Our customers practise roping from horseback behind a sled that an ATV tows. They need a radio-controlled throttle actuator: a powered unit that clamps on the ATV's handlebar and presses the thumb lever when the roper asks for speed.

1. It works the lever as fitted, with no change to the throttle. The lever's own spring pushes back with up to 25 N, and its pad moves about 30 mm from idle to full.
2. It goes from idle to the fastest setting within 0.5 s against that spring. It has three speeds and shows the setting.
3. When not in use, it stands at least 15 mm clear of the idle lever, so that a thumb can work it.
4. It grips a bar of 22.2 mm, and one of 25.4 mm on some machines. There is 40 mm of free bar beside the lever. It goes on and off without tools.
5. It stays put when a hand or knee pushes its far corner along the bar with 150 N.
6. It runs from the 12 V battery and draws no more than 4 A.
7. A stop device plugs into it. If that is pulled out, or its wiring breaks, shorts or gets wet, the lever is at idle within 1 s and the engine is off within 3 s. Loss of supply also stops the engine.
8. It works outdoors in sun, dust and splashes at 40 °C, and holds a speed for a minute at a time. It won't be hosed.
9. Clamped on the bar with leads unplugged, it stays within 165 x 130 x 120 mm, wherever its drive stands. It weighs no more than 450 g.
10. We need 300 a year, as a middle-priced product. We are a small 3D printing and milling shop, with no budget for moulds or dies, and one person assembles with hand tools.

---

**What the lever asks for**

The spring sets the running load: 25 N over a 30 mm stroke. The worst load comes when the drive stalls on the lever's stop. The clamp has its own case, the 150 N push on the far corner. The lever's spring closes the throttle, so the actuator only has to push.

**A turning arm, and how long it is**

A screw actuator would push straight. But it needs its body plus 30 mm of stroke in one line beside the lever. A servo with an arm is shorter and is bought complete.

The arm's length is a trade. At 25 mm it would swing 74 degrees for a 30 mm chord, and would end only 5 mm past the box, whose end is 20 mm from the shaft. I put the finger's middle at 40.5 mm. From idle (-15 degrees) to the fastest setting (27 degrees) its chord is 2 x 40.5 x sin 21 = 29.0 mm, just short of the lever's own stop. Parked at -45 degrees, it stands 2 x 40.5 x sin 15 = 21 mm behind idle, and the thumb has the lever.

If the lever touches the finger's very tip, 48.3 mm out, the torque is 25 x 0.0483 = 1.21 N m. A standard-size servo rated at 1.4 N m, with 3.7 N m at stall, carries that at 86% of its rating. Its speed of 258 degrees a second drops under load to about 258 x (1 - 1.21/3.7) = 174, so 42 degrees take 0.24 s.

At stall the finger pushes with 3.7/0.0405 = 91 N. The bought arm is 7075 aluminium, 3 mm thick. That load bends it to about 80 MPa beside the relief hole at the end of its slit, far below yield. The servo's two output bearings get the tilt, which is worst at stall: 91 N at the finger's outer face, 18 mm ahead of the middle of the shaft's bearing length, is 1.6 N m. That they carry it isn't shown; the servo's maker must give their limit before release.

The finger is a solid ASA print, 9 mm high, on two M3 screws. It sits on the outer two of the arm's four tapped holes; further in, the same angles would give less stroke and less room for the thumb.

**Gripping two bars by hand**

A split clamp with two screws needs a key. I use a hinged cap with an M8 swing bolt and a wing nut. Six turns lift the spring washer over a lip at the fork's tip, the bolt swings out and the cap opens. A nut that has slackened a turn therefore doesn't release the bar.

Hand-tight at 2.5 N m, the bolt pulls 2.5/(0.2 x 0.008) = 1,560 N. The bar sits midway between pins 44 mm apart, so it bears on the cap with about twice that; I design for 3,200 N. The saddle touches a 22.2 mm bar on two lands about 40 degrees each side of its lowest line, which together press with about 4,000 N. At a friction of 0.15 the grip is 0.15 x 7,200 = 1,100 N along the bar and 12 N m round it. The stalled finger asks for 91 x 0.0345 = 3.1 N m.

The cap is bored 25.4 mm. A bar of that size lies on the saddle's flanks, with the cap standing about 10 degrees open. Base and cap are 30 mm wide, in 6061-T6. An extrusion would suit the profile, but 300 a year don't pay for a die, so both are milled from flat bar.

**Which side of the box is open**

With a cover at the back, the box would be printed on its front, and the clamp's pull would bend its wall across the layers. I open the side opposite the clamp and print on the clamp's face. The clamp's wall then lies flat in the layers, and servo, cradle and board go in from one side.

Box and lid are ASA, which stands sun. Walls are 3 mm, thickened to 8 mm at the clamp and cradle. Two M5 screws go through brass sleeves 6 mm long, so their preload runs from washer to clamp foot through metal and the plastic can't creep away from it. A seat 1 mm deep locates the foot.

**Getting the servo behind the front wall**

The servo's ear screws face the front, and only 7.9 mm lies between ears and wall, too little for a screwdriver. So the servo is screwed to a separate cradle outside the box. The cradle is lowered in, slid 8.5 mm forward and dropped into a nest.

At stall, 91 N at the finger pulls the upper ear toward the lid with 91 x 75.4/49.5 = 139 N. That pulls across the leg's printed layers, where it is weakest, so an M3 x 25 screw runs down through a buttress behind that leg and clamps them.

**Dust and splashes**

A foam gasket 1.5 mm thick is squeezed to 1 mm under the lid. At the hub, a foam frame 3 mm thick is squeezed to 1.9 mm between the front wall and the servo's case, outside the turning parts. The shaft has the servo's own O-ring. A membrane lets the box breathe.

**Stopping when something fails**

A return spring on the shaft would have to turn the gears backward, and would load the servo all the time. Instead, a relay lies in series with the ATV's run switch. It stays in only while supply, servo rail and controller pulses are present.

The stop device closes its loop through 100 ohms, so open and shorted wiring read as a stop, and so does an empty socket with water in it. With the device plugged in, water lies in parallel with the 100 ohms and may hardly change the reading, so the comparator's limits have still to be worked out for that. The controller drives the arm to idle, and 2 s later a comparator that it can't override cuts the servo's rail and the relay.

**Board and wires**

One FR4 board, with the controller and the radio receiver, hangs on four posts under the lid, with a two-digit display behind a polycarbonate window. Its tall plugs reach down behind the servo. The battery lead has an M12 socket in the back, and the stop device a barrel socket in the end. At stall the servo takes 7.4 x 3.9 = 29 W, about 2.7 A from 12 V after converter loss, behind a 4 A fuse. The wires lie in loops long enough to lay the lid beside the box while plugged in. None crosses the moving joint.

**Order of assembly**

Melt inserts and sleeves into the box, then bolt on the finished clamp while the box is empty. Fit breather, sockets and hub seal, then the servo on its cradle. Plug in the board, close the lid, and last push on the arm with its finger. Four lid screws open the box for service. The servo comes out with its cradle once the arm is off.

**Check against the brief**

- Force and stroke: met; 1.21 of 1.4 N m, and a 29.0 mm chord at the fastest setting. The arm can turn further, to the lever's full 30 mm.
- Speed: 0.24 s worked out; to be tested on a lever.
- Three speeds, shown: met; the lever is full 2 x asin(15/40.5) = 43.5 degrees from idle, at 28.5, and the servo would stall there. So the controller sets the arm at -1, 13 and 27 degrees, and the settings are trimmed on the lever, as its stroke is only about 30 mm.
- Thumb clearance: met, 21 mm at the finger's middle and 17 mm at its inner end, where 15 mm is asked.
- Bars: 22.2 mm met. 25.4 mm to be tested, as that bar only just clears the flat washer. The clamp takes 30 mm of the 40 mm free. No tools: met.
- 150 N along the bar: met against slip, 1,100 N, and against tilting, as 14.4 N m shifts the bar's 3,200 N by only 4.5 mm of the clamp's 15 mm half width; the printed wall round the sleeves is to be tested. Against turning on the bar it's missed: pushed square to the bar, the same corner gives 150 x 0.096 = 14 N m against 12, so the unit can turn on the bar and carry the finger into the lever. Saddle and cap need a rougher grip, with a friction well above 0.15 x 14.4/12 = 0.18, to be tested on both bars; it may mark them.
- Current: met, 2.7 of 4 A at stall.
- Stop: idle in about 0.24 s and engine off in just over 2 s, and loss of supply drops the relay at once; to be tested, also with the stop device's wiring wet. The price is that the engine won't run with the unit unplugged, unless the lead's run-switch pair is bridged. A bridge left in would defeat the stop, so the kit has a male M12 plug that takes the unit's place on the lead and joins only that pair. Its tag says that it's used only with the unit off the bar, as a dead servo may still hold the lever open.
- Weather: to be tested. The foam stops dust and splashes, not a hose.
- Holding at 40 °C: to be tested. 25 N at the finger's tip takes 3.9 x 1.21/3.7 = 1.28 A, and 1.28² x 1.9 ohms is 3.1 W in a closed plastic box. The servo cuts out at 70 °C.
- Size: met, within 165 x 130 x 120 mm; 135 mm across the bar when parked and 147 mm at the worst angle, 110 mm deep with the wings turned across, and 104 mm along the bar. While the clamp is open for fitting, its bolt swings out to 145 mm deep.
- Mass: about 390 g by a tally piece by piece, under 450 g; to be weighed.
- Tooling: met, no moulds or dies. Assembly: met, as one person can screw, press, glue and solder it all with hand tools. Price: not costed; parts, and the printing, milling and assembly hours for 300 a year, have to be added up before release.

**Open points**

The model that follows doesn't have this yet, and it holds up the release:

- a clamp that can't be turned by a knee

design.py (build123d, millimetres) builds the pieces and their assembly, and ends with product, the parts list, where each made piece names the folder of its shop programs. Its other words: bodies: what moves as one, the first standing still; joins: how the copies of a body hold; joints: a tree, each at 0 in the pose drawn; after: joints that move first; holds_by: the pair that keeps a setting, or hand, or load; loose: taken away before the rest moves; stops: copies that meet at the end of a range; cables: drawn only; order: each copy with the way it comes from, and how far; show: about six seconds of the product at work; stands: false if it is held, hung or bolted down; mounted: what a wall, door or bench holds; comes_out: pulls right out; part_of: the larger machine; yearly: how many are made in a year; spec: the ratings, loads, sizes and flows of such a product; drives: what moves each axis; tools: tool points with their payload. Part 1 of 2:

FILE: design.py
"""Radio for an ATV: a box that clamps on the handlebar, and a servo whose finger presses the thumb lever.

The horn points up (+z) and its face looks to -y; the clamp is at -x and the lid at +x.
"""
from math import acos, asin, atan2, cos, degrees, hypot, radians, sin, tan

from build123d import *


# Box and lid: the clamp's face is x = 0, the front y = 0, the lower end z = 0
BOX_HEIGHT = 49  # along x, with the lid
BOX_DEPTH = 80
BOX_LENGTH = 76
BOX_CHAMFER = 3
WALL = 3
LID_RIM, LID_EDGE_R = 2.4, 2
RIM_X = BOX_HEIGHT - LID_RIM
MID_Y, MID_Z = BOX_DEPTH / 2, BOX_LENGTH / 2
LEAD_IN = 0.5  # on printed edges that guide a piece in
SLIDE_GAP = 0.3  # a side, between printed pieces
FENCE = 1.2  # the rim outside the gasket
GASKET_T = 1.5
GASKET_ROOM = 1  # what the lid squeezes it to
GASKET_WIDTH = 1.5
LID_UNDER_X = RIM_X - GASKET_ROOM
LID_T = BOX_HEIGHT - LID_UNDER_X
LIP_T, LIP_HIGH, LIP_FROM = 1.3, 2, 12.5  # ribs that locate the lid, between the corner posts
LID_SCREW_INSET, CORNER_POST_R = 6.4, 5
LID_BOSS_D, GASKET_HOLE_D = 5.4, 6  # each lid screw clamps a boss that passes through the gasket
POST_D = 8  # round a heat-set insert
INSERT_D, INSERT_LENGTH, INSERT_HOLE_DEPTH = 4, 5, 6.4  # heat-set insert M3 x 5
M3, M3_CLEAR = 3, 3.4  # ISO 273
M3_SUNK_HEAD_D, M3_SINK_D = 6.72, 6.8  # ISO 10642
SHAFT_X, SHAFT_Z = 22, 56
HUB_OPENING_D = 16.5
HUB_SEAL, HUB_SEAL_R, HUB_SEAL_BORE = 22, 5, 15.5  # a frame of foam between the front wall and the servo's case
HUB_SEAL_STRETCH = 6  # frame and hole are so much longer than wide, to pass round the servo's gear hump
HUB_SEAL_Z = SHAFT_Z - HUB_SEAL_STRETCH / 2
HUB_SEAL_T, HUB_SEAL_ROOM = 3, 1.9  # as cut, and as the servo squeezes it
MARK_REACH, MARK_WIDTH, MARK_ANGLE, MARK_DEPTH = 18, 7, 10, 0.3  # the shallow recess beside the opening
CLAMP_Y, CLAMP_Z = 21, 44.5
SEAT_DEPTH = 1  # the pocket that locates the clamp's foot
FLOOR_X = 8  # the thick wall under the clamp and the cradle
MOUNT_D, MOUNT_PITCH = 5, 18  # two M5 screws, in line with the bar, hold the box on the clamp
SLEEVE = (5.5, 8, 6)  # a brass sleeve round each takes its preload off the plastic: bore, outside, length
WIDE_WASHER = (5.3, 15, 1)  # ISO 7093
WASHER_X, WASHER_POCKET_D = SEAT_DEPTH + SLEEVE[2], 16
VENT_AT, VENT_HOLE_D = (14, 58), 3  # x, z of the breather in the back
VENT_D, VENT_T = 10, 0.3  # its membrane

# Standard-size servo: its own z is the output's axis, z = 0 the back of the ears
SERVO_LENGTH, SERVO_WIDTH = 40.4, 20
SERVO_UP, SERVO_DOWN = 10, 26.7
SERVO_AXIS = 10.1  # from the nearer end
SERVO_MID = SERVO_AXIS - SERVO_LENGTH / 2
SERVO_EARS, SERVO_EAR_T = 54.5, 2.5
SERVO_HOLES, SERVO_HOLE_D = (49.5, 10), 4.4
SERVO_COLLAR_D, SERVO_COLLAR_HIGH = 13, 1.6
SERVO_HUMP_D, SERVO_HUMP_AT = 10, 8  # over the middle gear, beside the collar and as high
SERVO_SHAFT_D, SERVO_SHAFT_LENGTH = 6, 6  # in its bearings
SERVO_LEAD_Z, SERVO_WIRE_D = 4 - SERVO_DOWN, 1.3
SPLINE_TEETH, SPLINE_D, SPLINE_ROOT_D = 25, 5.9, 5.4  # 25T servo spline
SPLINE_HIGH, SPLINE_NOSE = 3.8, 0.5
SPLINE_TOP = SERVO_UP + SERVO_COLLAR_HIGH + SPLINE_HIGH

# Horn and finger: the arm lies along x, z = 0 is the back of the hub
HORN_FRONT_Y = -4.5
HORN_ANGLE = 2  # off the box's length, toward the lid
HORN_RANGE = [-110, 70]  # the servo's 180 degrees, set so that the arm stays off the clamp; plus is toward the handlebar, and opens the throttle
PARKED, IDLE, WALK, TROT, LOPE = -45, -15, -1, 13, 27  # parked, the finger leaves the lever to a rider's thumb; the lever is full at 28.5
HUB_D, HUB_T = 14.5, 6
ARM_T = 3
ARM_ROOT_WIDTH, ARM_TIP_WIDTH, ARM_BLEND = 8.6, 7.6, 15
HORN_FIRST_HOLE, HORN_HOLE_PITCH, HORN_HOLE_COUNT = 20.5, 8, 4  # tapped M3
HORN_HOLES = [HORN_FIRST_HOLE + k * HORN_HOLE_PITCH for k in range(HORN_HOLE_COUNT)]
HORN_CHAMFER = 0.4
HORN_RECESS_D, HORN_RECESS_DEPTH = 7.4, 1.3
HORN_SCREW_HOLE = 3.2
SOCKET_DEPTH, SOCKET_PLAY = 3.5, 0.05  # for the 25T spline
SLIT, RELIEF_D, RELIEF_AT = 0.8, 2.5, 8.5
PINCH_AT, PINCH_Z, PINCH_SEAT = 5, 3, 1.9  # M2 screw across the slit
PINCH_D, PINCH_CLEAR, PINCH_HEAD_HOLE = 2, 2.2, 4
FINGER_WIDTH, FINGER_HIGH, FINGER_CHAMFER = 7.6, 9, 0.3
FINGER_HOLE = 3.3
FINGER_AT = (HORN_HOLES[-2] + HORN_HOLES[-1]) / 2
HUB_BACK_Y = HORN_FRONT_Y + HUB_T
EARS_Y = HUB_BACK_Y - SOCKET_DEPTH + SPLINE_TOP
HUB_SEAL_Y = EARS_Y - SERVO_UP - HUB_SEAL_ROOM

# Servo cradle, in the box's coordinates
NEST_DEPTH, NEST_RIM, NEST_GAP = 1.2, 2.5, 0.2  # the cradle drops into a nest in the box
EAR_RECESS, EAR_RECESS_Y = 0.8, 8  # in the end wall, for the servo's upper ear, its screws and its leg: the depth, and where it begins
CRADLE_TOP_X, LEG_TOP_X = SHAFT_X - SERVO_WIDTH / 2, SHAFT_X + SERVO_WIDTH / 2
CRADLE_Z = (7, BOX_LENGTH - WALL + EAR_RECESS - NEST_GAP)
CRADLE_BACK_Y, CRADLE_R = 50.5, 3
CRADLE_STEP = (36.5, 57)  # y, z: the plate is cut back to pass the stop socket
CRADLE_SCREWS = [(19, 11.5), (46, 11.5), (46, 52)]  # y, z
CRADLE_STOPS_Z, CRADLE_STOP_WIDTH, CRADLE_STOP_HIGH = (11.5, 71), 6, 2.4  # they set the squeeze of the hub's seal
CRADLE_SLIDE = 8.5  # it is lowered so far behind its place, and slid forward
LEG_T, LEG_WIDTH = 13, 9
BUTTRESS_T, BUTTRESS_TOP_X = 6.6, 29  # behind the upper leg; the screw through it takes the stalled servo's pull off the layers
BUTTRESS_SCREW = (29.5, 69.6)  # y, z
EAR_PILOT_D, EAR_PILOT_DEPTH = 2.3, 11.5  # for tapping screws 2.9 x 13
FLOOR_POCKET, FLOOR_POCKET_AT = (10, 30), (42.5, 32)  # in y and z; it lightens the cradle and the thick wall
CRADLE_NOTCH = 12  # round the head of each mounting screw

# Clamp: its own x runs across the bar, y up from the foot, z along the bar
CLAMP_WIDTH = 30
BAR_D, BAR_Y = 22.2, 28  # the saddle seats a 7/8 inch handlebar, the size of an ATV's bar beside its thumb lever
CAP_BORE = 25.4  # a 1 inch bar lies on the saddle's flanks, and fills the cap when that stands 10 degrees open
CAP_BEARS_AT = 18  # degrees from the crown toward the hinge, on the 7/8 inch bar
CAP_BORE_AT = (-(CAP_BORE - BAR_D) / 2 * sin(radians(CAP_BEARS_AT)), BAR_Y - (CAP_BORE - BAR_D) / 2 * cos(radians(CAP_BEARS_AT)))
FOOT_WIDTH = 28
KNEE, KNEE_R = (19.5, 7), 15
PIN_X, PIN_Y, PIN_D = 22, 25.5, 5
PIN_RUNNING_D = 5.3  # a roll pin swells between the lugs
LUG_R = 6
CHANNEL, CHANNEL_Y = 13, 8  # along the saddle; the mounting screws end in it
EYE_SLOT, EYE_SLOT_DEPTH, EYE_SLOT_SLOPE = 8.2, 6.5, 40
PROFILE_R = 1
CAP_R, CAP_CENTRE = 17.5, (2, 33.5)
CAP_BLEND = 6.5  # a cutter's radius, where the hump meets the fork and the knuckle
TONGUE, TONGUE_RELIEF_R = 7.8, 6.4
TONGUE_SLOPE, SHOULDER_SLOPE = 50, 25  # of the tongue's underside, and of the shoulders beside it
FORK_Y, FORK_TIP_X = 35, -34
FORK_SEAT, FORK_SEAT_SPAN, FORK_SEAT_R = 14.5, (-7.8, 11.5), 0.5  # along the bolt from its pin; aside, from the lip to the hump
FORK_LIP_Y, FORK_NOSE_R = 40.8, 2
FORK_SLOT, FORK_SLOT_END_X = 8.8, -18
BOLT_LEAN = 7  # outward, square to the fork's seat
BOLT_D, BOLT_PITCH, BOLT_LENGTH = 8, 1.25, 52
EYE_D, EYE_T = 11.5, 7.6
FLAT_WASHER = (8.4, 18, 1.2)
SPRING_WASHER = (8.2, 12.7, 2)  # DIN 7980, pressed flat
WING_SPAN, WING_HIGH, WING_T = 28, 14, 3.6
WING_BOSS_D, WING_BOSS_HIGH = 12.4, 5.5
CAP_RANGE = [-134, 2.4]  # from its back on the base to its fork on the flat washer, where it would grip a bar of 21.3
BOLT_RANGE = [-7.5, 111]  # from the end of the fork's slot to the flat washer on the base

# Sockets
STOP_X, STOP_Y = 27, 54  # the stop device's socket, under its rubber cap
JACK_NECK, JACK_FLATS, JACK_LEN = 8, 7.3, 12  # DC barrel socket 3.5 x 1.35, M8 x 0.75
JACK_FLANGE, JACK_FLANGE_H = 10.2, 1.5
JACK_MOUTH, JACK_PIN, JACK_DEEP = 3.9, 1.3, 9
JACK_NUT, JACK_NUT_H, JACK_PANEL = 10, 2, 2
JACK_TAGS, JACK_TAG = [[0, 0], [0, -2.6], [0, 2.6]], [1.6, 0.3, 5]  # centre pin, sleeve and an unused switch
DUST_CAP_WIDTH, DUST_CAP_HIGH, DUST_CAP_R = 13, 4, 1.4
DUST_CAP_BORE = 9.9  # stretched over the socket's flange
DUST_PLUG_D, DUST_PLUG_BORE, DUST_PLUG_LENGTH = 4.1, 1.4, 6  # squeezed into the socket's mouth, round its pin
TETHER_RING_T, TETHER_D = 0.8, 1.2  # the cap hangs on a ring under the socket's flange
TETHER_SPAN, TETHER_REACH = 8, 15  # of its loop, which lies behind the cap
DUST_TAB_AT, DUST_TAB_T, DUST_TAB_HIGH, DUST_TAB_R = 7, 3.6, 7, 4
POWER_X, POWER_Z = 22, MID_Z  # the socket for the battery and ignition lead, in the back
M12_THREAD, M12_FLAT, M12_FRONT, M12_BACK = 12, 11.3, 15, 6.5  # M12 A-coded, IEC 61076-2-101, with one flat against turning
M12_BORE, M12_DEEP, M12_PIN_CIRCLE, M12_CUP = 8.5, 9, 5, 3.5
M12_FLANGE, M12_FLANGE_T, M12_NUT, M12_NUT_T = 18, 2.5, 15, 2.5
O_RING_BORE, O_RING_CORD, O_RING_GROOVE = 13, 1.5, (2, 1.15)  # in the flange; the groove's width and depth
PANEL_PLAY = 0.4  # of a socket or seal in its place

# Controller board under the lid: its own x runs along the box's length, y along its depth, z inward
BOARD_SIZE, BOARD_T, BOARD_R = (52, 70), 1.6, 2
BOARD_WING, BOARD_WING_Y = 7.5, (3.5, 27.5)  # carries the ignition relay, between the box's corner posts
RELAY_AT, RELAY_PINS, RELAY_HOLES = (-31, 6.6), (0, 2.54, 10.16, 17.78), (0.95, 0.95, 1.15, 1.15)  # its first pin, and the row along y
BOARD_HOLES, BOARD_HOLE_D = (44, 62), 3.2
BOARD_X = 38  # its display side
DISPLAY_SIZE, DISPLAY_AT = (25, 19, 8), (0, -22)  # two digits of 0.56 inch
DISPLAY_ROWS, DISPLAY_PITCH, DISPLAY_HOLE_D = 15.24, 2.54, 1
WINDOW_OPENING, WINDOW_SIZE, WINDOW_T, WINDOW_R = (23, 16), (29, 22), 1.5, 2
WINDOW_RECESS = 2.2
WINDOW_AT = (MID_Y + DISPLAY_AT[1], MID_Z + DISPLAY_AT[0])
JST_VH = dict(pitch=3.96, pin=1.14, hole=1.7, depth=7, mated=16.5)  # 10 A
MOLEX_KK = dict(pitch=2.54, pin=0.64, hole=1.2, depth=4.8, mated=15.9)  # 4 A
WAFER_T, CONTACT_GRIP = 3.2, 0.04  # of both series
POWER_HEADER = dict(series=JST_VH, ways=4, at=(-17.5, 22.4))  # its latch faces the back, away from the servo's plug
STOP_HEADER = dict(series=MOLEX_KK, ways=2, at=(21, 22))
SERVO_HEADER = dict(series=MOLEX_KK, ways=3, at=(-17.5, 13.4))
AERIAL_AT, AERIAL_HOLE_D = (-22, -22), 0.85
AERIAL_WIRE, AERIAL_D, AERIAL_LENGTH = 0.6, 5, 17
AERIAL_REACH, AERIAL_HIGH = 6, 2  # its coil lies beside the board's edge, clear of the copper
SUPPLY_VOLTS, SERVO_VOLTS, SERVO_STALL_AMPS = 12, 7.4, 3.9
FUSE_AMPS, STOP_LOOP_OHMS = 4, 100  # the stop device closes its loop through a resistor

# Wires: each lies in a loop behind the servo, long enough to lay the lid beside the box; floor is an x, near and back are y, top and bottom z
POWER_WIRE_D, STOP_WIRE_D = 1.6, 1.2
WIRE_BEND = 3.1  # radius, in diameters
SERVO_LOOP = dict(top=70.5, near=44.6, bottom=8, floor=13.2, pitch=1.5)
POWER_LOOP = dict(near=61.5, top=54, floor=4.2, back=75, pitch=2)
STOP_LOOP = dict(bottom=45, floor=16, top=69, back=71, pitch=1.6)

ON_FLOOR = (Align.CENTER, Align.CENTER, Align.MIN)
HANGING = (Align.CENTER, Align.CENTER, Align.MAX)


def across(x):
    """A plane parallel to the lid; its sketches read (y, z)."""
    return Plane.YZ.offset(x)


def front(y):
    """A plane parallel to the front; its sketches read (x, z), and its normal points to -y."""
    return Plane.XZ.offset(-y)


def nearest(sketch, x, y):
    return sketch.vertices().sort_by_distance((x, y, 0))[0]


def lid_screw_places():
    return [(y, z) for y in (LID_SCREW_INSET, BOX_DEPTH - LID_SCREW_INSET) for z in (LID_SCREW_INSET, BOX_LENGTH - LID_SCREW_INSET)]


def board_screw_places():
    return [(MID_Y + i * BOARD_HOLES[1] / 2, MID_Z + j * BOARD_HOLES[0] / 2) for i in (-1, 1) for j in (-1, 1)]


def cradle_insert_places():
    return [*CRADLE_SCREWS, BUTTRESS_SCREW]


def ear_screw_places():
    return [(SERVO_MID + i * SERVO_HOLES[0] / 2, j * SERVO_HOLES[1] / 2) for i in (-1, 1) for j in (-1, 1)]


def mount_places():
    return [(CLAMP_Y, CLAMP_Z + side * MOUNT_PITCH / 2) for side in (-1, 1)]


def socket_pin_places():
    return [(M12_PIN_CIRCLE / 2 * cos(radians(angle)), M12_PIN_CIRCLE / 2 * sin(radians(angle))) for angle in range(45, 360, 90)]


def pin_places(header):
    x, y = header["at"]
    return [(x + (k - (header["ways"] - 1) / 2) * header["series"]["pitch"], y) for k in range(header["ways"])]


def display_pin_places():
    return [(k * DISPLAY_PITCH, side * DISPLAY_ROWS / 2) for k in range(-4, 5) for side in (-1, 1)]


def spline_corners(play=0):
    """The 25T servo spline, tip and root in turn."""
    step = 180 / SPLINE_TEETH
    radii = [(SPLINE_D + play) / 2, (SPLINE_ROOT_D + play) / 2] * SPLINE_TEETH
    return [(r * cos(radians(k * step)), r * sin(radians(k * step))) for k, r in enumerate(radii)]


def on_bolt(along, aside=0):
    """A point of the clamp's profile, along the swing bolt from its pin and aside toward the bar."""
    lean = radians(BOLT_LEAN)
    return (-PIN_X - along * sin(lean) + aside * cos(lean), PIN_Y + along * cos(lean) + aside * sin(lean))


def eye_slot_floor(side):
    """Where the floor of a lug's slot is nearest to the pin, and the floor's direction up toward the bore."""
    slope = radians(EYE_SLOT_SLOPE)
    return (side * (PIN_X - EYE_SLOT_DEPTH * sin(slope)), PIN_Y - EYE_SLOT_DEPTH * cos(slope)), (-side * cos(slope), sin(slope))


# Printed and cut pieces

def skin():
    with BuildPart() as block:
        Box(BOX_HEIGHT, BOX_DEPTH, BOX_LENGTH, align=Align.MIN)
        chamfer(block.edges() - block.edges().group_by(Axis.X)[-1], BOX_CHAMFER)
        fillet(block.edges().group_by(Axis.X)[-1], LID_EDGE_R)
    return block.part


def box_outline(inset):
    """The box's section, drawn in by inset, about its middle."""
    with BuildSketch() as outline:
        Rectangle(BOX_DEPTH, BOX_LENGTH)
        chamfer(outline.vertices(), BOX_CHAMFER)
        offset(amount=-inset, kind=Kind.INTERSECTION)
    return outline.sketch


def inside_posts(gap):
    """The box's opening, between its walls and corner posts, drawn in by gap, about its middle."""
    span = 2 * (LID_SCREW_INSET + CORNER_POST_R + gap)
    with BuildSketch() as opening:
        add(box_outline(WALL + gap))
        with GridLocations(BOX_DEPTH, BOX_LENGTH, 2, 2):
            RectangleRounded(span, span, CORNER_POST_R + gap, mode=Mode.SUBTRACT)
    return opening.sketch


def corner_posts():
    """Each carries a lid screw; its underside slopes into the corner, so that it prints without support."""
    reach = LID_SCREW_INSET + CORNER_POST_R
    with BuildPart() as post:
        with BuildSketch(across(LID_UNDER_X)) as section:
            with Locations((WALL, WALL)):
                Rectangle(reach - WALL, reach - WALL, align=Align.MIN)
            fillet(nearest(section, reach, reach), CORNER_POST_R)
        extrude(amount=-3 * INSERT_HOLE_DEPTH)
        split(bisect_by=Plane((LID_UNDER_X - 1.5 * INSERT_HOLE_DEPTH, LID_SCREW_INSET, LID_SCREW_INSET), z_dir=(2 ** 0.5, -1, -1)))
        mirror(about=front(MID_Y))
        mirror(about=Plane.XY.offset(MID_Z))
    return post.part


def cradle_outline():
    with BuildSketch() as outline:
        Polygon((EARS_Y, CRADLE_Z[0]), (CRADLE_BACK_Y, CRADLE_Z[0]), (CRADLE_BACK_Y, CRADLE_STEP[1]), CRADLE_STEP, (CRADLE_STEP[0], CRADLE_Z[1]), (EARS_Y, CRADLE_Z[1]), align=None)
        fillet(outline.vertices().sort_by(Axis.X)[2:], CRADLE_R)
    return outline.sketch


def make_box():
    with BuildPart() as box:
        add(skin())
        split(bisect_by=across(RIM_X), keep=Keep.BOTTOM)
        with BuildSketch(across(WALL)):
            with Locations((MID_Y, MID_Z)):
                add(box_outline(WALL))
        extrude(amount=RIM_X, mode=Mode.SUBTRACT)
        with BuildSketch(across(RIM_X)):  # rebate for the gasket
            with Locations((MID_Y, MID_Z)):
                add(box_outline(FENCE))
        extrude(amount=-GASKET_ROOM, mode=Mode.SUBTRACT)
        add(corner_posts())
        # thick wall under the clamp, with a nest and two stops for the cradle
        with BuildSketch(across(WALL)):
            with Locations((WALL, WALL)):
                Rectangle(CRADLE_STEP[0] + NEST_RIM - WALL, BOX_LENGTH - 2 * WALL, align=Align.MIN)
                Rectangle(CRADLE_BACK_Y + NEST_RIM - WALL, CRADLE_STEP[1] + NEST_RIM - WALL, align=Align.MIN)
        extrude(amount=FLOOR_X + NEST_DEPTH - WALL)
        with BuildSketch(across(FLOOR_X)):
            add(cradle_outline())
            offset(amount=NEST_GAP, kind=Kind.INTERSECTION)
            with Locations((WALL, CRADLE_Z[0] - NEST_GAP)):
                Rectangle(EARS_Y - WALL, CRADLE_Z[1] - CRADLE_Z[0] + 2 * NEST_GAP, align=Align.MIN)
        extrude(amount=NEST_DEPTH, mode=Mode.SUBTRACT)
        low, high, end = FLOOR_X + NEST_DEPTH, LEG_TOP_X + NEST_DEPTH + NEST_GAP + SLIDE_GAP, BOX_LENGTH - WALL
        with BuildSketch(front(EAR_RECESS_Y)):  # the ear's recess runs on behind the cradle as far as it slides, and its roof slopes, so that it prints
            Polygon((low, end), (high + EAR_RECESS, end), (high, end + EAR_RECESS), (low, end + EAR_RECESS), align=None)
        extrude(amount=EAR_RECESS_Y - CRADLE_STEP[0] - CRADLE_SLIDE - SLIDE_GAP, mode=Mode.SUBTRACT)
        with BuildSketch(across(FLOOR_X)):
            with Locations(*[(WALL, z) for z in CRADLE_STOPS_Z]):
                Rectangle(EARS_Y - WALL, CRADLE_STOP_WIDTH, align=(Align.MIN, Align.CENTER))
        extrude(amount=CRADLE_STOP_HIGH)
        with BuildSketch(across(FLOOR_X)):
            with Locations(FLOOR_POCKET_AT):
                RectangleRounded(*FLOOR_POCKET, CRADLE_R)
        extrude(amount=WALL - FLOOR_X, mode=Mode.SUBTRACT)
        # the clamp's seat, and a hole for each sleeve under a pocket for its washer
        with BuildSketch(across(0)):
            with Locations((CLAMP_Y, CLAMP_Z)):
                Rectangle(FOOT_WIDTH + 2 * SEAT_DEPTH, CLAMP_WIDTH + 2 * SLIDE_GAP)
        extrude(amount=SEAT_DEPTH, mode=Mode.SUBTRACT)
        with Locations(across(FLOOR_X)):
            with Locations(*mount_places()):
                CounterBoreHole(SLEEVE[1] / 2, WASHER_POCKET_D / 2, FLOOR_X - WASHER_X, FLOOR_X)
        # heat-set inserts
        for x, places in ((LID_UNDER_X, lid_screw_places()), (FLOOR_X, cradle_insert_places())):
            with BuildSketch(across(x)):
                with Locations(*places):
                    Circle(INSERT_D / 2)
            extrude(amount=-INSERT_HOLE_DEPTH, mode=Mode.SUBTRACT)
        # opening for the horn's hub, and the shallow recess beside it
        with BuildSketch(front(0)):
            with Locations((SHAFT_X, SHAFT_Z)):
                Circle(HUB_OPENING_D / 2)
        extrude(amount=-WALL, mode=Mode.SUBTRACT)
        with BuildSketch(front(0)):
            SlotCenterPoint((SHAFT_X - MARK_REACH / 2 * sin(radians(MARK_ANGLE)), SHAFT_Z - MARK_REACH / 2 * cos(radians(MARK_ANGLE))), (SHAFT_X, SHAFT_Z), MARK_WIDTH)
        extrude(amount=-MARK_DEPTH, mode=Mode.SUBTRACT)
        depth = WALL - HUB_SEAL_Y
        with BuildSketch(front(WALL)):  # seat of the hub's seal, with sides of 45 degrees
            with Locations((SHAFT_X, HUB_SEAL_Z)):
                RectangleRounded(HUB_SEAL + PANEL_PLAY + 2 * depth, HUB_SEAL + HUB_SEAL_STRETCH + PANEL_PLAY + 2 * depth, HUB_SEAL_R + depth)
        extrude(amount=depth, taper=45, mode=Mode.SUBTRACT)
        # the stop socket's hole with its two flats, the battery socket's with one, and the breather
        with BuildSketch(Plane.XY.offset(BOX_LENGTH)):
            with Locations((STOP_X, STOP_Y)):
                Circle((JACK_NECK + PANEL_PLAY) / 2)
                Rectangle(JACK_FLATS + PANEL_PLAY, 2 * JACK_NECK, mode=Mode.INTERSECT)
        extrude(amount=-WALL, mode=Mode.SUBTRACT)
        with BuildSketch(front(BOX_DEPTH)):
            with Locations((POWER_X, POWER_Z)):
                Circle((M12_THREAD + PANEL_PLAY) / 2)
                with Locations((M12_FLAT + (PANEL_PLAY - M12_THREAD) / 2, 0)):
                    Rectangle(M12_THREAD, M12_THREAD, align=(Align.MIN, Align.CENTER), mode=Mode.SUBTRACT)
            with Locations(VENT_AT):
                Circle(VENT_HOLE_D / 2)
        extrude(amount=WALL, mode=Mode.SUBTRACT)
    return box.part


def make_lid():
    lip_inset = WALL + SLIDE_GAP + LIP_T / 2
    with BuildPart() as lid:
        add(skin())
        split(bisect_by=across(RIM_X), keep=Keep.TOP)
        with BuildSketch(across(RIM_X)):  # thicker inside the gasket and round the screws
            with Locations((MID_Y, MID_Z)):
                add(inside_posts(SLIDE_GAP))
            with Locations(*lid_screw_places()):
                Circle(LID_BOSS_D / 2)
        extrude(amount=-GASKET_ROOM)
        with BuildSketch(across(LID_UNDER_X)):  # four ribs locate it between the walls
            with Locations((lip_inset, MID_Z), (BOX_DEPTH - lip_inset, MID_Z)):
                Rectangle(LIP_T, BOX_LENGTH - 2 * LIP_FROM)
            with Locations((MID_Y, lip_inset), (MID_Y, BOX_LENGTH - lip_inset)):
                Rectangle(BOX_DEPTH - 2 * LIP_FROM, LIP_T)
        extrude(amount=-LIP_HIGH)
        chamfer(lid.edges().group_by(Axis.X)[0], LEAD_IN / 2)
        with BuildSketch(across(LID_UNDER_X)):  # posts for the board
            with Locations(*board_screw_places()):
                Circle(POST_D / 2)
        extrude(amount=BOARD_X - LID_UNDER_X)
        with BuildSketch(across(BOARD_X)):
            with Locations(*board_screw_places()):
                Circle(INSERT_D / 2)
        extrude(amount=INSERT_HOLE_DEPTH, mode=Mode.SUBTRACT)
        with BuildSketch(across(LID_UNDER_X)):  # the display's window
            with Locations(WINDOW_AT):
                RectangleRounded(*WINDOW_OPENING, WINDOW_R, rotation=90)
        extrude(amount=LID_T, mode=Mode.SUBTRACT)
        with BuildSketch(across(LID_UNDER_X)):
            with Locations(WINDOW_AT):
                RectangleRounded(WINDOW_SIZE[0] + 2 * SLIDE_GAP, WINDOW_SIZE[1] + 2 * SLIDE_GAP, WINDOW_R + SLIDE_GAP, rotation=90)
        extrude(amount=WINDOW_RECESS, mode=Mode.SUBTRACT)
        with Locations(across(BOX_HEIGHT)):
            with Locations(*lid_screw_places()):
                CounterSinkHole(M3_CLEAR / 2, M3_SINK_D / 2, LID_T, 90)
    return lid.part


def make_gasket():
    """It covers the rebate and the corner posts, so that it closes round each lid screw."""
    with BuildPart() as gasket:
        with BuildSketch():
            add(box_outline(WALL - GASKET_WIDTH))
            add(inside_posts(0), mode=Mode.SUBTRACT)
            with Locations(*[(y - MID_Y, z - MID_Z) for y, z in lid_screw_places()]):
                Circle(GASKET_HOLE_D / 2, mode=Mode.SUBTRACT)
        extrude(amount=GASKET_T)
    return gasket.part


def make_hub_seal():
    with BuildPart() as seal:
        with BuildSketch():
            RectangleRounded(HUB_SEAL, HUB_SEAL + HUB_SEAL_STRETCH, HUB_SEAL_R)
            SlotCenterToCenter(HUB_SEAL_STRETCH, HUB_SEAL_BORE, rotation=90, mode=Mode.SUBTRACT)
        extrude(amount=HUB_SEAL_T)
    return seal.part


def make_window():
    with BuildPart() as window:
        with BuildSketch():
            RectangleRounded(*WINDOW_SIZE, WINDOW_R)
        extrude(amount=WINDOW_T)
    return window.part


def make_cradle():
    """It takes a standard-size servo: a case of 40.4 x 20, and ear holes on 49.5 x 10."""
    case_z = (SHAFT_Z + SERVO_AXIS - SERVO_LENGTH - SLIDE_GAP, SHAFT_Z + SERVO_AXIS + SLIDE_GAP)
    with BuildPart() as cradle:
        with BuildSketch(across(FLOOR_X)):
            add(cradle_outline())
        extrude(amount=CRADLE_TOP_X - FLOOR_X)
        chamfer(cradle.edges().group_by(Axis.X)[0], LEAD_IN)
        with BuildSketch(across(FLOOR_X)):
            with Locations((EARS_Y, CLAMP_Z)):
                RectangleRounded(2 * (CLAMP_Y - EARS_Y) + CRADLE_NOTCH, MOUNT_PITCH + CRADLE_NOTCH, CRADLE_R)
            with Locations(FLOOR_POCKET_AT):
                RectangleRounded(*FLOOR_POCKET, CRADLE_R)
            with Locations(*CRADLE_SCREWS):
                Circle(M3_CLEAR / 2)
        extrude(amount=CRADLE_TOP_X - FLOOR_X, mode=Mode.SUBTRACT)
        with BuildSketch(across(CRADLE_TOP_X)):  # a leg behind each of the servo's ears
            for low, high in ((case_z[0] - LEG_WIDTH, case_z[0]), (case_z[1], CRADLE_Z[1])):
                with Locations((EARS_Y, low)):
                    Rectangle(LEG_T, high - low, align=Align.MIN)
        extrude(amount=LEG_TOP_X - CRADLE_TOP_X)
        with BuildSketch(across(CRADLE_TOP_X)):
            with Locations((EARS_Y + LEG_T, case_z[1])):
                Rectangle(BUTTRESS_T, CRADLE_Z[1] - case_z[1], align=Align.MIN)
        extrude(amount=BUTTRESS_TOP_X - CRADLE_TOP_X)
        with Locations(across(BUTTRESS_TOP_X)):
            with Locations(BUTTRESS_SCREW):
                Hole(M3_CLEAR / 2, BUTTRESS_TOP_X - FLOOR_X)
        with Locations(front(EARS_Y)):
            with Locations(*[(SHAFT_X + y, SHAFT_Z + x) for x, y in ear_screw_places()]):
                CounterSinkHole(EAR_PILOT_D / 2, EAR_PILOT_D / 2 + 0.4, EAR_PILOT_DEPTH, 90)
    return cradle.part


def make_finger():
    with BuildPart() as finger:
        with BuildSketch():
            SlotCenterToCenter(HORN_HOLE_PITCH, FINGER_WIDTH)
        extrude(amount=FINGER_HIGH)
        chamfer(finger.edges().group_by(Axis.Z)[0] + finger.edges().group_by(Axis.Z)[-1], FINGER_CHAMFER)
        with GridLocations(HORN_HOLE_PITCH, 0, 2, 1):
            Hole(FINGER_HOLE / 2)
    return finger.part


def board_corners():
    x, y = BOARD_SIZE[0] / 2, BOARD_SIZE[1] / 2
    low, high = BOARD_WING_Y
    return [(x, y), (-x, y), (-x, high), (-x - BOARD_WING, high), (-x - BOARD_WING, low), (-x, low), (-x, -y), (x, -y)]


def board_outline():
    with BuildSketch() as outline:
        Polygon(*board_corners(), align=None)
        fillet(outline.vertices(), BOARD_R)
    return outline.sketch


def make_board():
    with BuildPart() as board:
        with BuildSketch():
            add(board_outline())
            with GridLocations(*BOARD_HOLES, 2, 2):
                Circle(BOARD_HOLE_D / 2, mode=Mode.SUBTRACT)
            for header in (POWER_HEADER, STOP_HEADER, SERVO_HEADER):
                with Locations(*pin_places(header)):
                    Circle(header["series"]["hole"] / 2, mode=Mode.SUBTRACT)
            with Locations(DISPLAY_AT):
                with Locations(*display_pin_places()):
                    Circle(DISPLAY_HOLE_D / 2, mode=Mode.SUBTRACT)
            with Locations(AERIAL_AT):
                Circle(AERIAL_HOLE_D / 2, mode=Mode.SUBTRACT)
            for along, d in zip(RELAY_PINS, RELAY_HOLES):
                with Locations((RELAY_AT[0], RELAY_AT[1] + along)):
                    Circle(d / 2, mode=Mode.SUBTRACT)
        extrude(amount=BOARD_T)
    return board.part


# Machined pieces

def on_lug(angle, radius=LUG_R):
    """A point round the hinge pin."""
    return (PIN_X + radius * cos(radians(angle)), PIN_Y + radius * sin(radians(angle)))


def base_profile():
    """The outline of the clamp's base: straight flanks lead from the lugs down into the bar's seat."""
    back = -degrees(atan2(PIN_X - KNEE[0], PIN_Y - KNEE[1]) + asin(LUG_R / hypot(PIN_X - KNEE[0], PIN_Y - KNEE[1])))
    flank = degrees(atan2(BAR_Y - PIN_Y, PIN_X) + acos((BAR_D / 2 + LUG_R) / hypot(PIN_X, BAR_Y - PIN_Y)))
    seat_end = (BAR_D / 2 * cos(radians(flank)), BAR_Y - BAR_D / 2 * sin(radians(flank)))
    with BuildSketch() as profile:
        with BuildLine():
            Polyline((0, BAR_Y - BAR_D / 2), (0, 0), (FOOT_WIDTH / 2, 0), KNEE, on_lug(back))
            ThreePointArc(on_lug(back), on_lug(90), on_lug(180 - flank))
            Line(on_lug(180 - flank), seat_end)
            RadiusArc(seat_end, (0, BAR_Y - BAR_D / 2), BAR_D / 2)
        make_face()
        fillet(nearest(profile, *KNEE), KNEE_R)
        fillet(nearest(profile, FOOT_WIDTH / 2, 0), PROFILE_R)
        mirror(about=Plane.YZ)
    return profile.sketch


def make_clamp_base():
    with BuildPart() as base:
        extrude(base_profile(), amount=CLAMP_WIDTH / 2, both=True)
        with Locations((0, CHANNEL_Y)):
            Box(CHANNEL, BAR_Y, CLAMP_WIDTH, align=(Align.CENTER, Align.MIN, Align.CENTER), mode=Mode.SUBTRACT)
        for side in (-1, 1):  # a slot with a slanting floor in each lug
            (x, y), (dx, dy) = eye_slot_floor(side)
            with BuildSketch():
                with Locations(Location((x, y), degrees(atan2(-side * dy, -side * dx)))):
                    Rectangle(4 * LUG_R, 3 * LUG_R, align=(Align.CENTER, Align.MIN))
            extrude(amount=EYE_SLOT / 2, both=True, mode=Mode.SUBTRACT)
        with Locations((-PIN_X, PIN_Y), (PIN_X, PIN_Y)):
            Hole(PIN_D / 2)
        with BuildSketch(front(0)):  # tapped M5 for the mounting screws
            with GridLocations(0, MOUNT_PITCH, 1, 2):
                Circle(MOUNT_D / 2)
        extrude(amount=-CHANNEL_Y, mode=Mode.SUBTRACT)
    return base.part


def cap_profile():
    """The outline of the clamp's cap: hump, fork, and the knuckle on its web."""
    heel = on_lug(270 - TONGUE_SLOPE)
    web_top = (heel[0] - (FORK_Y - heel[1]) / tan(radians(TONGUE_SLOPE)), FORK_Y)
    with BuildSketch() as profile:
        with Locations(CAP_CENTRE):
            Circle(CAP_R)
        Polygon((FORK_TIP_X, 0), (PIN_X, 0), (PIN_X, PIN_Y), heel, web_top, (FORK_TIP_X, FORK_Y), align=None, mode=Mode.SUBTRACT)
        Polygon((FORK_TIP_X, FORK_Y), (0, FORK_Y), (0, FORK_LIP_Y), (FORK_TIP_X, FORK_LIP_Y), align=None)
        Polygon(heel, (PIN_X, PIN_Y), web_top, align=None)
        with Locations((PIN_X, PIN_Y)):
            Circle(LUG_R)
        with Locations(CAP_BORE_AT):
            Circle(CAP_BORE / 2, mode=Mode.SUBTRACT)
        fillet([nearest(profile, *on_lug(90)), nearest(profile, FORK_SLOT_END_X, FORK_LIP_Y)], CAP_BLEND)
        fillet([nearest(profile, FORK_TIP_X, FORK_Y), nearest(profile, -CAP_BORE / 2, FORK_Y)], FORK_NOSE_R)
        fillet([nearest(profile, FORK_TIP_X, FORK_LIP_Y), nearest(profile, CAP_BORE / 2, BAR_Y)], PROFILE_R)
    return profile.sketch


def tongue_relief():
    """What is cut away each side of the tongue, to clear the base's lug and the flank below it."""
    with BuildSketch() as relief:
        with Locations(Location((PIN_X, PIN_Y), SHOULDER_SLOPE)):
            Circle(TONGUE_RELIEF_R)
            Rectangle(2 * LUG_R, 2 * TONGUE_RELIEF_R, align=(Align.MAX, Align.CENTER))
    return relief.sketch


def make_clamp_cap():
    with BuildPart() as cap:
        extrude(cap_profile(), amount=CLAMP_WIDTH / 2, both=True)
        with BuildSketch():  # the spring washer's seat, which leaves a lip at the fork's tip
            with Locations(Location(on_bolt(FORK_SEAT, FORK_SEAT_SPAN[0]), BOLT_LEAN)):
                RectangleRounded(FORK_SEAT_SPAN[1] - FORK_SEAT_SPAN[0], LUG_R, FORK_SEAT_R, align=Align.MIN)
        extrude(amount=CLAMP_WIDTH / 2, both=True, mode=Mode.SUBTRACT)
        for side in (-1, 1):  # the knuckle is cut back to a tongue between the base's lugs
            with BuildSketch(Plane.XY.offset(side * TONGUE / 2)):
                add(tongue_relief())
            extrude(amount=side * CLAMP_WIDTH, mode=Mode.SUBTRACT)
        with Locations((PIN_X, PIN_Y)):
            Hole(PIN_RUNNING_D / 2)
        with Locations((FORK_SLOT_END_X, FORK_Y)):
            Box(CLAMP_WIDTH, CLAMP_WIDTH, FORK_SLOT, align=(Align.MAX, Align.CENTER, Align.CENTER), mode=Mode.SUBTRACT)
    return cap.part


# Bought pieces

def make_servo_case():
    with BuildPart() as case:
        with BuildSketch(Plane.XY.offset(-SERVO_DOWN)):
            with Locations((SERVO_MID, 0)):
                RectangleRounded(SERVO_LENGTH, SERVO_WIDTH, 1)
        extrude(amount=SERVO_DOWN + SERVO_UP)
        chamfer(case.edges().group_by(Axis.Z)[0], 0.5)
        for z in (-2, 7 - SERVO_DOWN):  # seams between top, middle and bottom case
            with BuildSketch(Plane.XY.offset(z)):
                with Locations((SERVO_MID, 0)):
                    Rectangle(SERVO_LENGTH + 1, SERVO_WIDTH + 1)
                    RectangleRounded(SERVO_LENGTH - 0.5, SERVO_WIDTH - 0.5, 0.75, mode=Mode.SUBTRACT)
            extrude(amount=0.3, mode=Mode.SUBTRACT)
        with BuildSketch():  # ears
            with Locations((SERVO_MID, 0)):
                RectangleRounded(SERVO_EARS, SERVO_WIDTH, 1.6)
            with Locations(*ear_screw_places()):
                Circle(SERVO_HOLE_D / 2, mode=Mode.SUBTRACT)
        extrude(amount=SERVO_EAR_T)
        with BuildSketch(Plane.XY.offset(SERVO_UP)):
            Circle(SERVO_COLLAR_D / 2)
            with Locations((-SERVO_HUMP_AT, 0)):
                Circle(SERVO_HUMP_D / 2)
        extrude(amount=SERVO_COLLAR_HIGH)
        with Locations((0, 0, SERVO_UP + SERVO_COLLAR_HIGH)):
            Cylinder(SERVO_SHAFT_D / 2 + 0.05, SERVO_SHAFT_LENGTH + 0.1, align=HANGING, mode=Mode.SUBTRACT)
        with BuildSketch(Plane.XY.offset(-SERVO_DOWN)):  # the four case screws, sunk in the bottom
            with Locations((SERVO_MID, 0)):
                with GridLocations(SERVO_LENGTH - 5.4, SERVO_WIDTH - 5.4, 2, 2):
                    Circle(1.8)
        extrude(amount=1, mode=Mode.SUBTRACT)
    return case.part


def make_servo_output():
    teeth_from = SPLINE_TOP - SPLINE_HIGH
    with BuildPart() as output:
        with Locations((0, 0, teeth_from)):
            Cylinder(SERVO_SHAFT_D / 2, SERVO_SHAFT_LENGTH, align=HANGING)
            Cylinder(SPLINE_ROOT_D / 2 - 0.05, SPLINE_HIGH, align=ON_FLOOR)
        with BuildSketch(Plane.XY.offset(teeth_from)):
            Polygon(*spline_corners(), align=None)
        extrude(amount=SPLINE_HIGH - SPLINE_NOSE - 0.1)
        with Locations((0, 0, SPLINE_TOP)):
            Cylinder(M3 / 2, 6.5, align=HANGING, mode=Mode.SUBTRACT)
    return output.part


def horn_outline():
    tip = HORN_HOLES[-1]
    with BuildSketch() as outline:
        with BuildLine():
            lower = Line((0, -ARM_ROOT_WIDTH / 2), (tip, -ARM_TIP_WIDTH / 2))
            TangentArc(lower @ 1, (tip, ARM_TIP_WIDTH / 2), tangent=lower % 1)
            Polyline((tip, ARM_TIP_WIDTH / 2), (0, ARM_ROOT_WIDTH / 2), lower @ 0)
        make_face()
        Circle(HUB_D / 2)
        fillet([nearest(outline, HUB_D / 2, side * ARM_ROOT_WIDTH / 2) for side in (-1, 1)], ARM_BLEND)
    return outline.sketch


def make_horn():
    with BuildPart() as horn:
        with BuildSketch(Plane.XY.offset(HUB_T)):
            add(horn_outline())
        extrude(amount=-ARM_T)
        Cylinder(HUB_D / 2, HUB_T - ARM_T, align=ON_FLOOR)
        with Locations((0, 0, HUB_T)):
            CounterBoreHole(HORN_SCREW_HOLE / 2, HORN_RECESS_D / 2, HORN_RECESS_DEPTH)
        with Locations((RELIEF_AT, 0)):
            Hole(RELIEF_D / 2)
        with Locations(*[(x, 0) for x in HORN_HOLES]):
            Hole(M3 / 2)
        chamfer(horn.faces().sort_by(Axis.Z)[-1].edges(), HORN_CHAMFER)
        # socket for the 25T spline
        Cylinder(SPLINE_ROOT_D / 2, SOCKET_DEPTH, align=ON_FLOOR, mode=Mode.SUBTRACT)
        with BuildSketch():
            Polygon(*spline_corners(SOCKET_PLAY), align=None)
        extrude(amount=SOCKET_DEPTH - SPLINE_NOSE, mode=Mode.SUBTRACT)
        # the pinch screw draws the slit shut
        for start, end, d in ((HUB_D, PINCH_SEAT, PINCH_HEAD_HOLE), (PINCH_SEAT, 0, PINCH_CLEAR), (0, -HUB_D, PINCH_D)):
            with BuildSketch(front(start)):
                with Locations((-PINCH_AT, PINCH_Z)):
                    Circle(d / 2)
            extrude(amount=start - end, mode=Mode.SUBTRACT)
        with BuildSketch():
            with Locations((RELIEF_AT, 0)):
                Rectangle(RELIEF_AT + HUB_D, SLIT, align=(Align.MAX, Align.CENTER))
        extrude(amount=HUB_T, mode=Mode.SUBTRACT)
    return horn.part


def make_swing_bolt():
    """The eye's middle is the origin, its hole lies along x, and the shank points to +z."""
    with BuildPart() as bolt:
        with BuildSketch(Plane.YZ):
            Circle(EYE_D / 2)
        extrude(amount=EYE_T / 2, both=True)
        fillet(bolt.edges().filter_by(GeomType.CIRCLE), 2.5)
        with BuildSketch(Plane.XZ):
            Polygon((0, PIN_D / 2), (BOLT_D / 2 - 1, PIN_D / 2), (BOLT_D / 2, LUG_R - 1), (BOLT_D / 2, BOLT_LENGTH - 0.8), (BOLT_D / 2 - 0.8, BOLT_LENGTH), (0, BOLT_LENGTH), align=None)
        revolve(axis=Axis.Z)
        with Locations(Plane.YZ):
            Hole(PIN_RUNNING_D / 2)
    return bolt.part


def make_wing_nut():
    root = WING_BOSS_D / 2 - 1.2
    with BuildPart() as nut:
        with BuildSketch(Plane.XZ) as wing:
            Polygon((root, 0.6), (WING_SPAN / 2, WING_HIGH - 4.2), (WING_SPAN / 2 - 4.4, WING_HIGH), (root + 0.6, WING_BOSS_HIGH + 0.4), (root - 0.6, WING_BOSS_HIGH - 1), align=None)
            fillet(wing.vertices().sort_by(Axis.Y)[-2:], 0.7)
        extrude(amount=WING_T / 2, both=True)
        fillet(nut.edges().group_by(Axis.Y)[0] + nut.edges().group_by(Axis.Y)[-1], 0.5)
        mirror(about=Plane.YZ)
        with BuildSketch(Plane.XZ):  # barrel-shaped boss
            with BuildLine():
                Polyline((root, WING_BOSS_HIGH), (0, WING_BOSS_HIGH), (0, 0), (root + 0.6, 0))
                ThreePointArc((root + 0.6, 0), (WING_BOSS_D / 2, 2.2), (root, WING_BOSS_HIGH))
            make_face()
        revolve(axis=Axis.Z)
        Hole(BOLT_D / 2)
    return nut.part


def make_washer(bore, outside, thickness):
    with BuildPart() as washer:
        Cylinder(outside / 2, thickness, align=ON_FLOOR)
        Hole(bore / 2)
    return washer.part


def make_spring_washer():
    with BuildPart() as washer:
        add(make_washer(*SPRING_WASHER))
        with Locations(Location((SPRING_WASHER[1] / 2, 0, SPRING_WASHER[2] / 2), (20, 0, 0))):
            Box(SPRING_WASHER[1] / 2, 0.8, 4 * SPRING_WASHER[2], mode=Mode.SUBTRACT)
    return washer.part


def make_roll_pin():
    with BuildPart() as pin:
        Cylinder(PIN_D / 2, CLAMP_WIDTH)
        chamfer(pin.edges().filter_by(GeomType.CIRCLE), 0.4)
        Hole(PIN_D / 2 - 1)
        Box(0.6, PIN_D, CLAMP_WIDTH, align=(Align.CENTER, Align.MIN, Align.CENTER), mode=Mode.SUBTRACT)
    return pin.part

def make_screw(d, length, head_d, head_high, head, key):
    """A screw with a "button", "cap", "pan" or "sunk" head; key is its hexagon, or the span of a pan head's cross."""
    r, tip, top = d / 2, 0.12 * d, 0 if head == "sunk" else head_high
    with BuildPart() as screw:
        with BuildSketch(Plane.XZ):
            with BuildLine():
                Polyline((0, top), (0, -length), (r - tip, -length), (r, tip - length), (r, top - head_high))
                if head == "sunk":
                    Polyline((r, -head_high), (head_d / 2, 0), (0, 0))
                elif head == "cap":
                    Polyline((r, 0), (head_d / 2, 0), (head_d / 2, top - tip), (head_d / 2 - tip, top), (0, top))
                else:
                    rim = head_high * (0.15 if head == "button" else 0.45)
                    Polyline((r, 0), (head_d / 2, 0), (head_d / 2, rim))
                    RadiusArc((head_d / 2, rim), (0.65 * key, top), -0.6 * head_d)
                    Line((0.65 * key, top), (0, top))
            make_face()
        revolve(axis=Axis.Z)
        with BuildSketch(Plane.XY.offset(top)):
            if head == "pan":
                Rectangle(key, 0.7)
                Rectangle(0.7, key)
            else:
                RegularPolygon(key / 2, 6, major_radius=False)
        extrude(amount=-0.6 * head_high, mode=Mode.SUBTRACT)
    return screw.part


def make_nut(d, flats, high):
    with BuildPart() as nut:
        with BuildSketch():
            RegularPolygon(flats / 2, 6, major_radius=False)
        extrude(amount=high)
        with BuildSketch(Plane.XZ):
            Polygon((d / 2, 0), (flats / 2, 0), (flats / 2 + 0.8 * high, 0.45 * high), (flats / 2 + 0.8 * high, 0.55 * high), (flats / 2, high), (d / 2, high), align=None)
        revolve(axis=Axis.Z, mode=Mode.INTERSECT)
    return nut.part


def make_insert():
    with BuildPart() as insert:
        Cylinder(INSERT_D / 2, INSERT_LENGTH, align=HANGING)
        Hole(M3 / 2)
    return insert.part


def make_jack_body():
    with BuildPart() as body:
        Cylinder(JACK_NECK / 2, JACK_LEN, align=(Align.CENTER, Align.CENTER, Align.MAX))
        Box(JACK_NECK, JACK_FLATS, 2 * JACK_LEN, mode=Mode.INTERSECT)  # two flats keep it from turning
        Cylinder(JACK_FLANGE / 2, JACK_FLANGE_H, align=(Align.CENTER, Align.CENTER, Align.MIN))
        chamfer(body.edges().group_by(Axis.Z)[-1], 0.5)
        with Locations((0, 0, JACK_FLANGE_H)):
            Cylinder(JACK_MOUTH / 2, JACK_DEEP, align=(Align.CENTER, Align.CENTER, Align.MAX), mode=Mode.SUBTRACT)
    return body.part


def make_jack_metal():
    wide, thick, long = JACK_TAG
    with BuildPart() as metal:
        with Locations((0, 0, JACK_FLANGE_H - JACK_DEEP)):
            Cylinder(JACK_PIN / 2, JACK_DEEP - 1, align=(Align.CENTER, Align.CENTER, Align.MIN))
        fillet(metal.edges().group_by(Axis.Z)[-1], 0.3 * JACK_PIN)
        for x, y in JACK_TAGS:
            with Locations((x, y, -JACK_LEN - long / 2)):
                Box(wide, thick, long)
            with Locations(Location((x, y, -JACK_LEN - 0.65 * long), (90, 0, 0))):
                Cylinder(0.28 * wide, 2, mode=Mode.SUBTRACT)  # wire eye
    return metal.part


def make_jack_nut():
    with BuildPart() as nut:
        with BuildSketch(Plane.XY.offset(-JACK_PANEL)):
            RegularPolygon(JACK_NUT / 2, 6, major_radius=False, rotation=30)
            Circle(JACK_NECK / 2 + 0.02, mode=Mode.SUBTRACT)
        extrude(amount=-JACK_NUT_H)
    return nut.part


def make_dust_cap():
    """It stands on its tether's ring; z = 0 is the box's end."""
    with BuildPart() as cap:
        with BuildSketch(across(DUST_TAB_AT)) as tab:  # the pull tab
            Rectangle(DUST_CAP_WIDTH + 1, DUST_TAB_HIGH, align=(Align.CENTER, Align.MIN))
            fillet(tab.vertices().group_by(Axis.Y)[-1], DUST_TAB_R)
        extrude(amount=DUST_TAB_T)
        fillet(cap.edges().filter_by(Plane.YZ).filter_by_position(Axis.Z, 1, DUST_TAB_HIGH), DUST_CAP_R)
        with BuildPart() as dome:
            with BuildSketch(Plane.XY.offset(TETHER_RING_T)):
                Circle(DUST_CAP_WIDTH / 2)
                Rectangle(DUST_TAB_AT + DUST_TAB_T / 2, DUST_CAP_WIDTH, align=(Align.MIN, Align.CENTER))
            extrude(amount=DUST_CAP_HIGH - TETHER_RING_T)
            fillet(dome.edges().group_by(Axis.Z)[-1], DUST_CAP_R)
        with Locations((0, 0, TETHER_RING_T + JACK_FLANGE_H)):  # its skirt and its hollow plug
            Cylinder(DUST_CAP_BORE / 2, JACK_FLANGE_H, align=HANGING, mode=Mode.SUBTRACT)
            Cylinder(DUST_PLUG_D / 2, DUST_PLUG_LENGTH, align=HANGING)
            chamfer(cap.edges().group_by(Axis.Z)[0], LEAD_IN)
            Cylinder(DUST_PLUG_BORE / 2, DUST_PLUG_LENGTH, align=HANGING, mode=Mode.SUBTRACT)
    return cap.part


def make_power_socket():
    """Fitted from inside: z = 0 is its flange's seat, and its flat lies at +y."""
    with BuildPart() as socket:
        Cylinder(M12_THREAD / 2, M12_FRONT, align=ON_FLOOR)
        chamfer(socket.edges().group_by(Axis.Z)[-1], 0.4)
        with Locations((0, M12_FLAT - M12_THREAD / 2)):
            Box(M12_THREAD, M12_THREAD, M12_FRONT, align=(Align.CENTER, Align.MIN, Align.MIN), mode=Mode.SUBTRACT)
        Cylinder(M12_FLANGE / 2, M12_FLANGE_T, align=HANGING)
        Cylinder(M12_THREAD / 2, M12_BACK, align=HANGING)
        with BuildSketch():
            Circle(O_RING_BORE / 2 + O_RING_GROOVE[0])
            Circle(O_RING_BORE / 2, mode=Mode.SUBTRACT)
        extrude(amount=-O_RING_GROOVE[1], mode=Mode.SUBTRACT)
        with Locations((0, 0, M12_FRONT)):
            Cylinder(M12_BORE / 2, M12_DEEP, align=HANGING, mode=Mode.SUBTRACT)
        with Locations((0, M12_BORE / 2, M12_FRONT)):  # the key of the A coding
            Cylinder(0.75, M12_DEEP, align=HANGING)
        with Locations(*[(x, y, -M12_BACK - M12_CUP) for x, y in socket_pin_places()]):  # pins with their solder cups
            Cylinder(0.5, M12_CUP + M12_BACK + M12_FRONT - 3, align=ON_FLOOR)
            Cylinder(0.9, M12_CUP, align=ON_FLOOR)
    return socket.part


def make_o_ring():
    with BuildPart() as ring:
        Torus((O_RING_BORE + O_RING_CORD) / 2, O_RING_CORD / 2)
    return ring.part


def make_vent():
    with BuildPart() as vent:
        Cylinder(VENT_D / 2, VENT_T, align=ON_FLOOR)
    return vent.part


def make_header(series, ways, at):
    """A wafer with square pins, and a wall at -y that keys the plug."""
    width, depth = ways * series["pitch"], series["depth"]
    with BuildPart() as header:
        Box(width, depth, WAFER_T, align=ON_FLOOR)
        with Locations((0, -depth / 2 - 0.5)):
            Box(width - 2, 1, 11, align=ON_FLOOR)
        with Locations((0, 0, -BOARD_T - 1.6)):
            with GridLocations(series["pitch"], 0, ways, 1):
                Box(series["pin"], series["pin"], BOARD_T + 12.4, align=ON_FLOOR)
    return header.part


def make_plug(series, ways, at):
    """The crimp housing: its contacts grip the pins, and two ribs pass each side of the header's wall."""
    width, depth, high = ways * series["pitch"], series["depth"], series["mated"] - WAFER_T
    with BuildPart() as plug:
        Box(width, depth - 0.1, high, align=ON_FLOOR)
        with Locations((-width / 2 + 0.4, -depth / 2), (width / 2 - 0.4, -depth / 2)):
            Box(0.8, 2, high, align=ON_FLOOR)
        with GridLocations(series["pitch"], 0, ways, 1):
            Box(series["pin"] - CONTACT_GRIP, series["pin"] - CONTACT_GRIP, 9, align=ON_FLOOR, mode=Mode.SUBTRACT)
    return plug.part


def make_display():
    """Two digits of seven segments, each 8 wide and 14 high; the pins point to -z."""
    with BuildPart() as display:
        Box(*DISPLAY_SIZE, align=ON_FLOOR)
        with BuildSketch(Plane.XY.offset(DISPLAY_SIZE[2])):
            with GridLocations(12.7, 0, 2, 1):
                with GridLocations(0, 6.4, 1, 3):
                    SlotOverall(5.2, 1.3)
                with GridLocations(6.8, 6.4, 2, 2):
                    SlotOverall(5.2, 1.3, rotation=90)
        extrude(amount=-0.2, mode=Mode.SUBTRACT)
        with Locations(*display_pin_places()):
            Cylinder(0.25, BOARD_T + 1.5, align=HANGING)
    return display.part


def make_aerial():
    """A coil along y, on a leg that goes down through the board at the origin."""
    radius = (AERIAL_D - AERIAL_WIRE) / 2
    with BuildPart() as aerial:
        with BuildLine():
            FilletPolyline((0, 0, -BOARD_T - 1), (0, 0, AERIAL_HIGH), (-AERIAL_REACH, 0, AERIAL_HIGH), radius=1)
        with BuildSketch(Plane.XY.offset(-BOARD_T - 1)):
            Circle(AERIAL_WIRE / 2)
        sweep()
        with BuildSketch(front(-AERIAL_WIRE)):
            with Locations((-AERIAL_REACH - radius, AERIAL_HIGH)):
                Circle(AERIAL_D / 2)
                Circle(AERIAL_D / 2 - AERIAL_WIRE, mode=Mode.SUBTRACT)
        extrude(amount=-AERIAL_LENGTH)
    return aerial.part


# Where the pieces stand

def facing(origin, z_dir, x_dir=(0, 0, 1)):
    return Plane(origin, x_dir=x_dir, z_dir=z_dir).location


def at(place, x=0, y=0, z=0):
    return list((place * Pos(x, y, z)).position)


TO_LID, TO_CLAMP, FORWARD, BACKWARD, UP = [1, 0, 0], [-1, 0, 0], [0, -1, 0], [0, 1, 0], [0, 0, 1]
SERVO = facing((SHAFT_X, EARS_Y, SHAFT_Z), FORWARD)
OUTPUT = SERVO * Rot(0, 0, -HORN_ANGLE)
HORN = OUTPUT * Pos(0, 0, SPLINE_TOP - SOCKET_DEPTH)
CLAMP = Location((SEAT_DEPTH, CLAMP_Y, CLAMP_Z), (0, 0, 90))
BOLT_WAY = [-cos(radians(BOLT_LEAN)), -sin(radians(BOLT_LEAN)), 0]
BOLT = facing(at(CLAMP, -PIN_X, PIN_Y), BOLT_WAY)
FLAT_WASHER_AT = LUG_R + 0.05  # as delivered, it lies on the lugs, under the fork
NUT_SEAT = FORK_SEAT + SPRING_WASHER[2]
BOARD = facing((BOARD_X, MID_Y, MID_Z), TO_CLAMP)
LID_SCREW_X = BOX_HEIGHT - (M3_SINK_D - M3_SUNK_HEAD_D) / 2
STOP = Location((STOP_X, STOP_Y, BOX_LENGTH))
JACK = STOP * Pos(0, 0, TETHER_RING_T) * Rot(0, 0, -90)
POWER = facing((POWER_X, BOX_DEPTH - WALL, POWER_Z), BACKWARD)

if __name__ == "__main__":
    insert, roll_pin = make_insert(), make_roll_pin()
    short_screw = make_screw(M3, 6, 5.7, 1.65, "button", 2)
    finger_screw = make_screw(M3, 12, 5.7, 1.65, "button", 2)
    cradle_screw = make_screw(M3, 8, 5.5, 3, "cap", 2.5)
    lid_screw = make_screw(M3, 8, M3_SUNK_HEAD_D, 1.86, "sunk", 2)
    ear_screw = make_screw(2.9, 13, 5.6, 2.4, "pan", 3)
    mounting_screw, sleeve, wide_washer = make_screw(MOUNT_D, 16, 9.5, 2.75, "button", 3), make_washer(*SLEEVE), make_washer(*WIDE_WASHER)
    assembly = Compound(children=[
        Location() * make_box(),  # Box-1
        Location() * make_lid(),  # Lid-1
        facing((LID_UNDER_X, MID_Y, MID_Z), TO_LID, BACKWARD) * make_gasket(),  # Gasket-1
        facing((SHAFT_X, HUB_SEAL_Y, HUB_SEAL_Z), BACKWARD, TO_CLAMP) * make_hub_seal(),  # Hub seal-1
        facing((LID_UNDER_X + WINDOW_RECESS, *WINDOW_AT), TO_CLAMP) * make_window(),  # Window-1
        *[facing((LID_UNDER_X, y, z), TO_LID) * insert for y, z in lid_screw_places()],  # Insert
        *[facing((FLOOR_X, y, z), TO_LID) * insert for y, z in cradle_insert_places()],  # Insert
        *[facing((BOARD_X, y, z), TO_CLAMP) * insert for y, z in board_screw_places()],  # Insert
        *[facing((LID_SCREW_X, y, z), TO_LID) * lid_screw for y, z in lid_screw_places()],  # Lid screw
        Location() * make_cradle(),  # Servo cradle-1
        *[facing((CRADLE_TOP_X, y, z), TO_LID) * cradle_screw for y, z in CRADLE_SCREWS],  # Cradle screw
        facing((BUTTRESS_TOP_X, *BUTTRESS_SCREW), TO_LID) * make_screw(M3, 25, 5.5, 3, "cap", 2.5),  # Buttress screw-1
        SERVO * make_servo_case(),  # Servo case-1
        *[SERVO * Pos(x, y, SERVO_EAR_T) * ear_screw for x, y in ear_screw_places()],  # Ear screw
        OUTPUT * make_servo_output(),  # Servo output-1
        HORN * make_horn(),  # Horn-1
        HORN * Pos(0, 0, HUB_T - HORN_RECESS_DEPTH) * short_screw,  # Centre screw-1
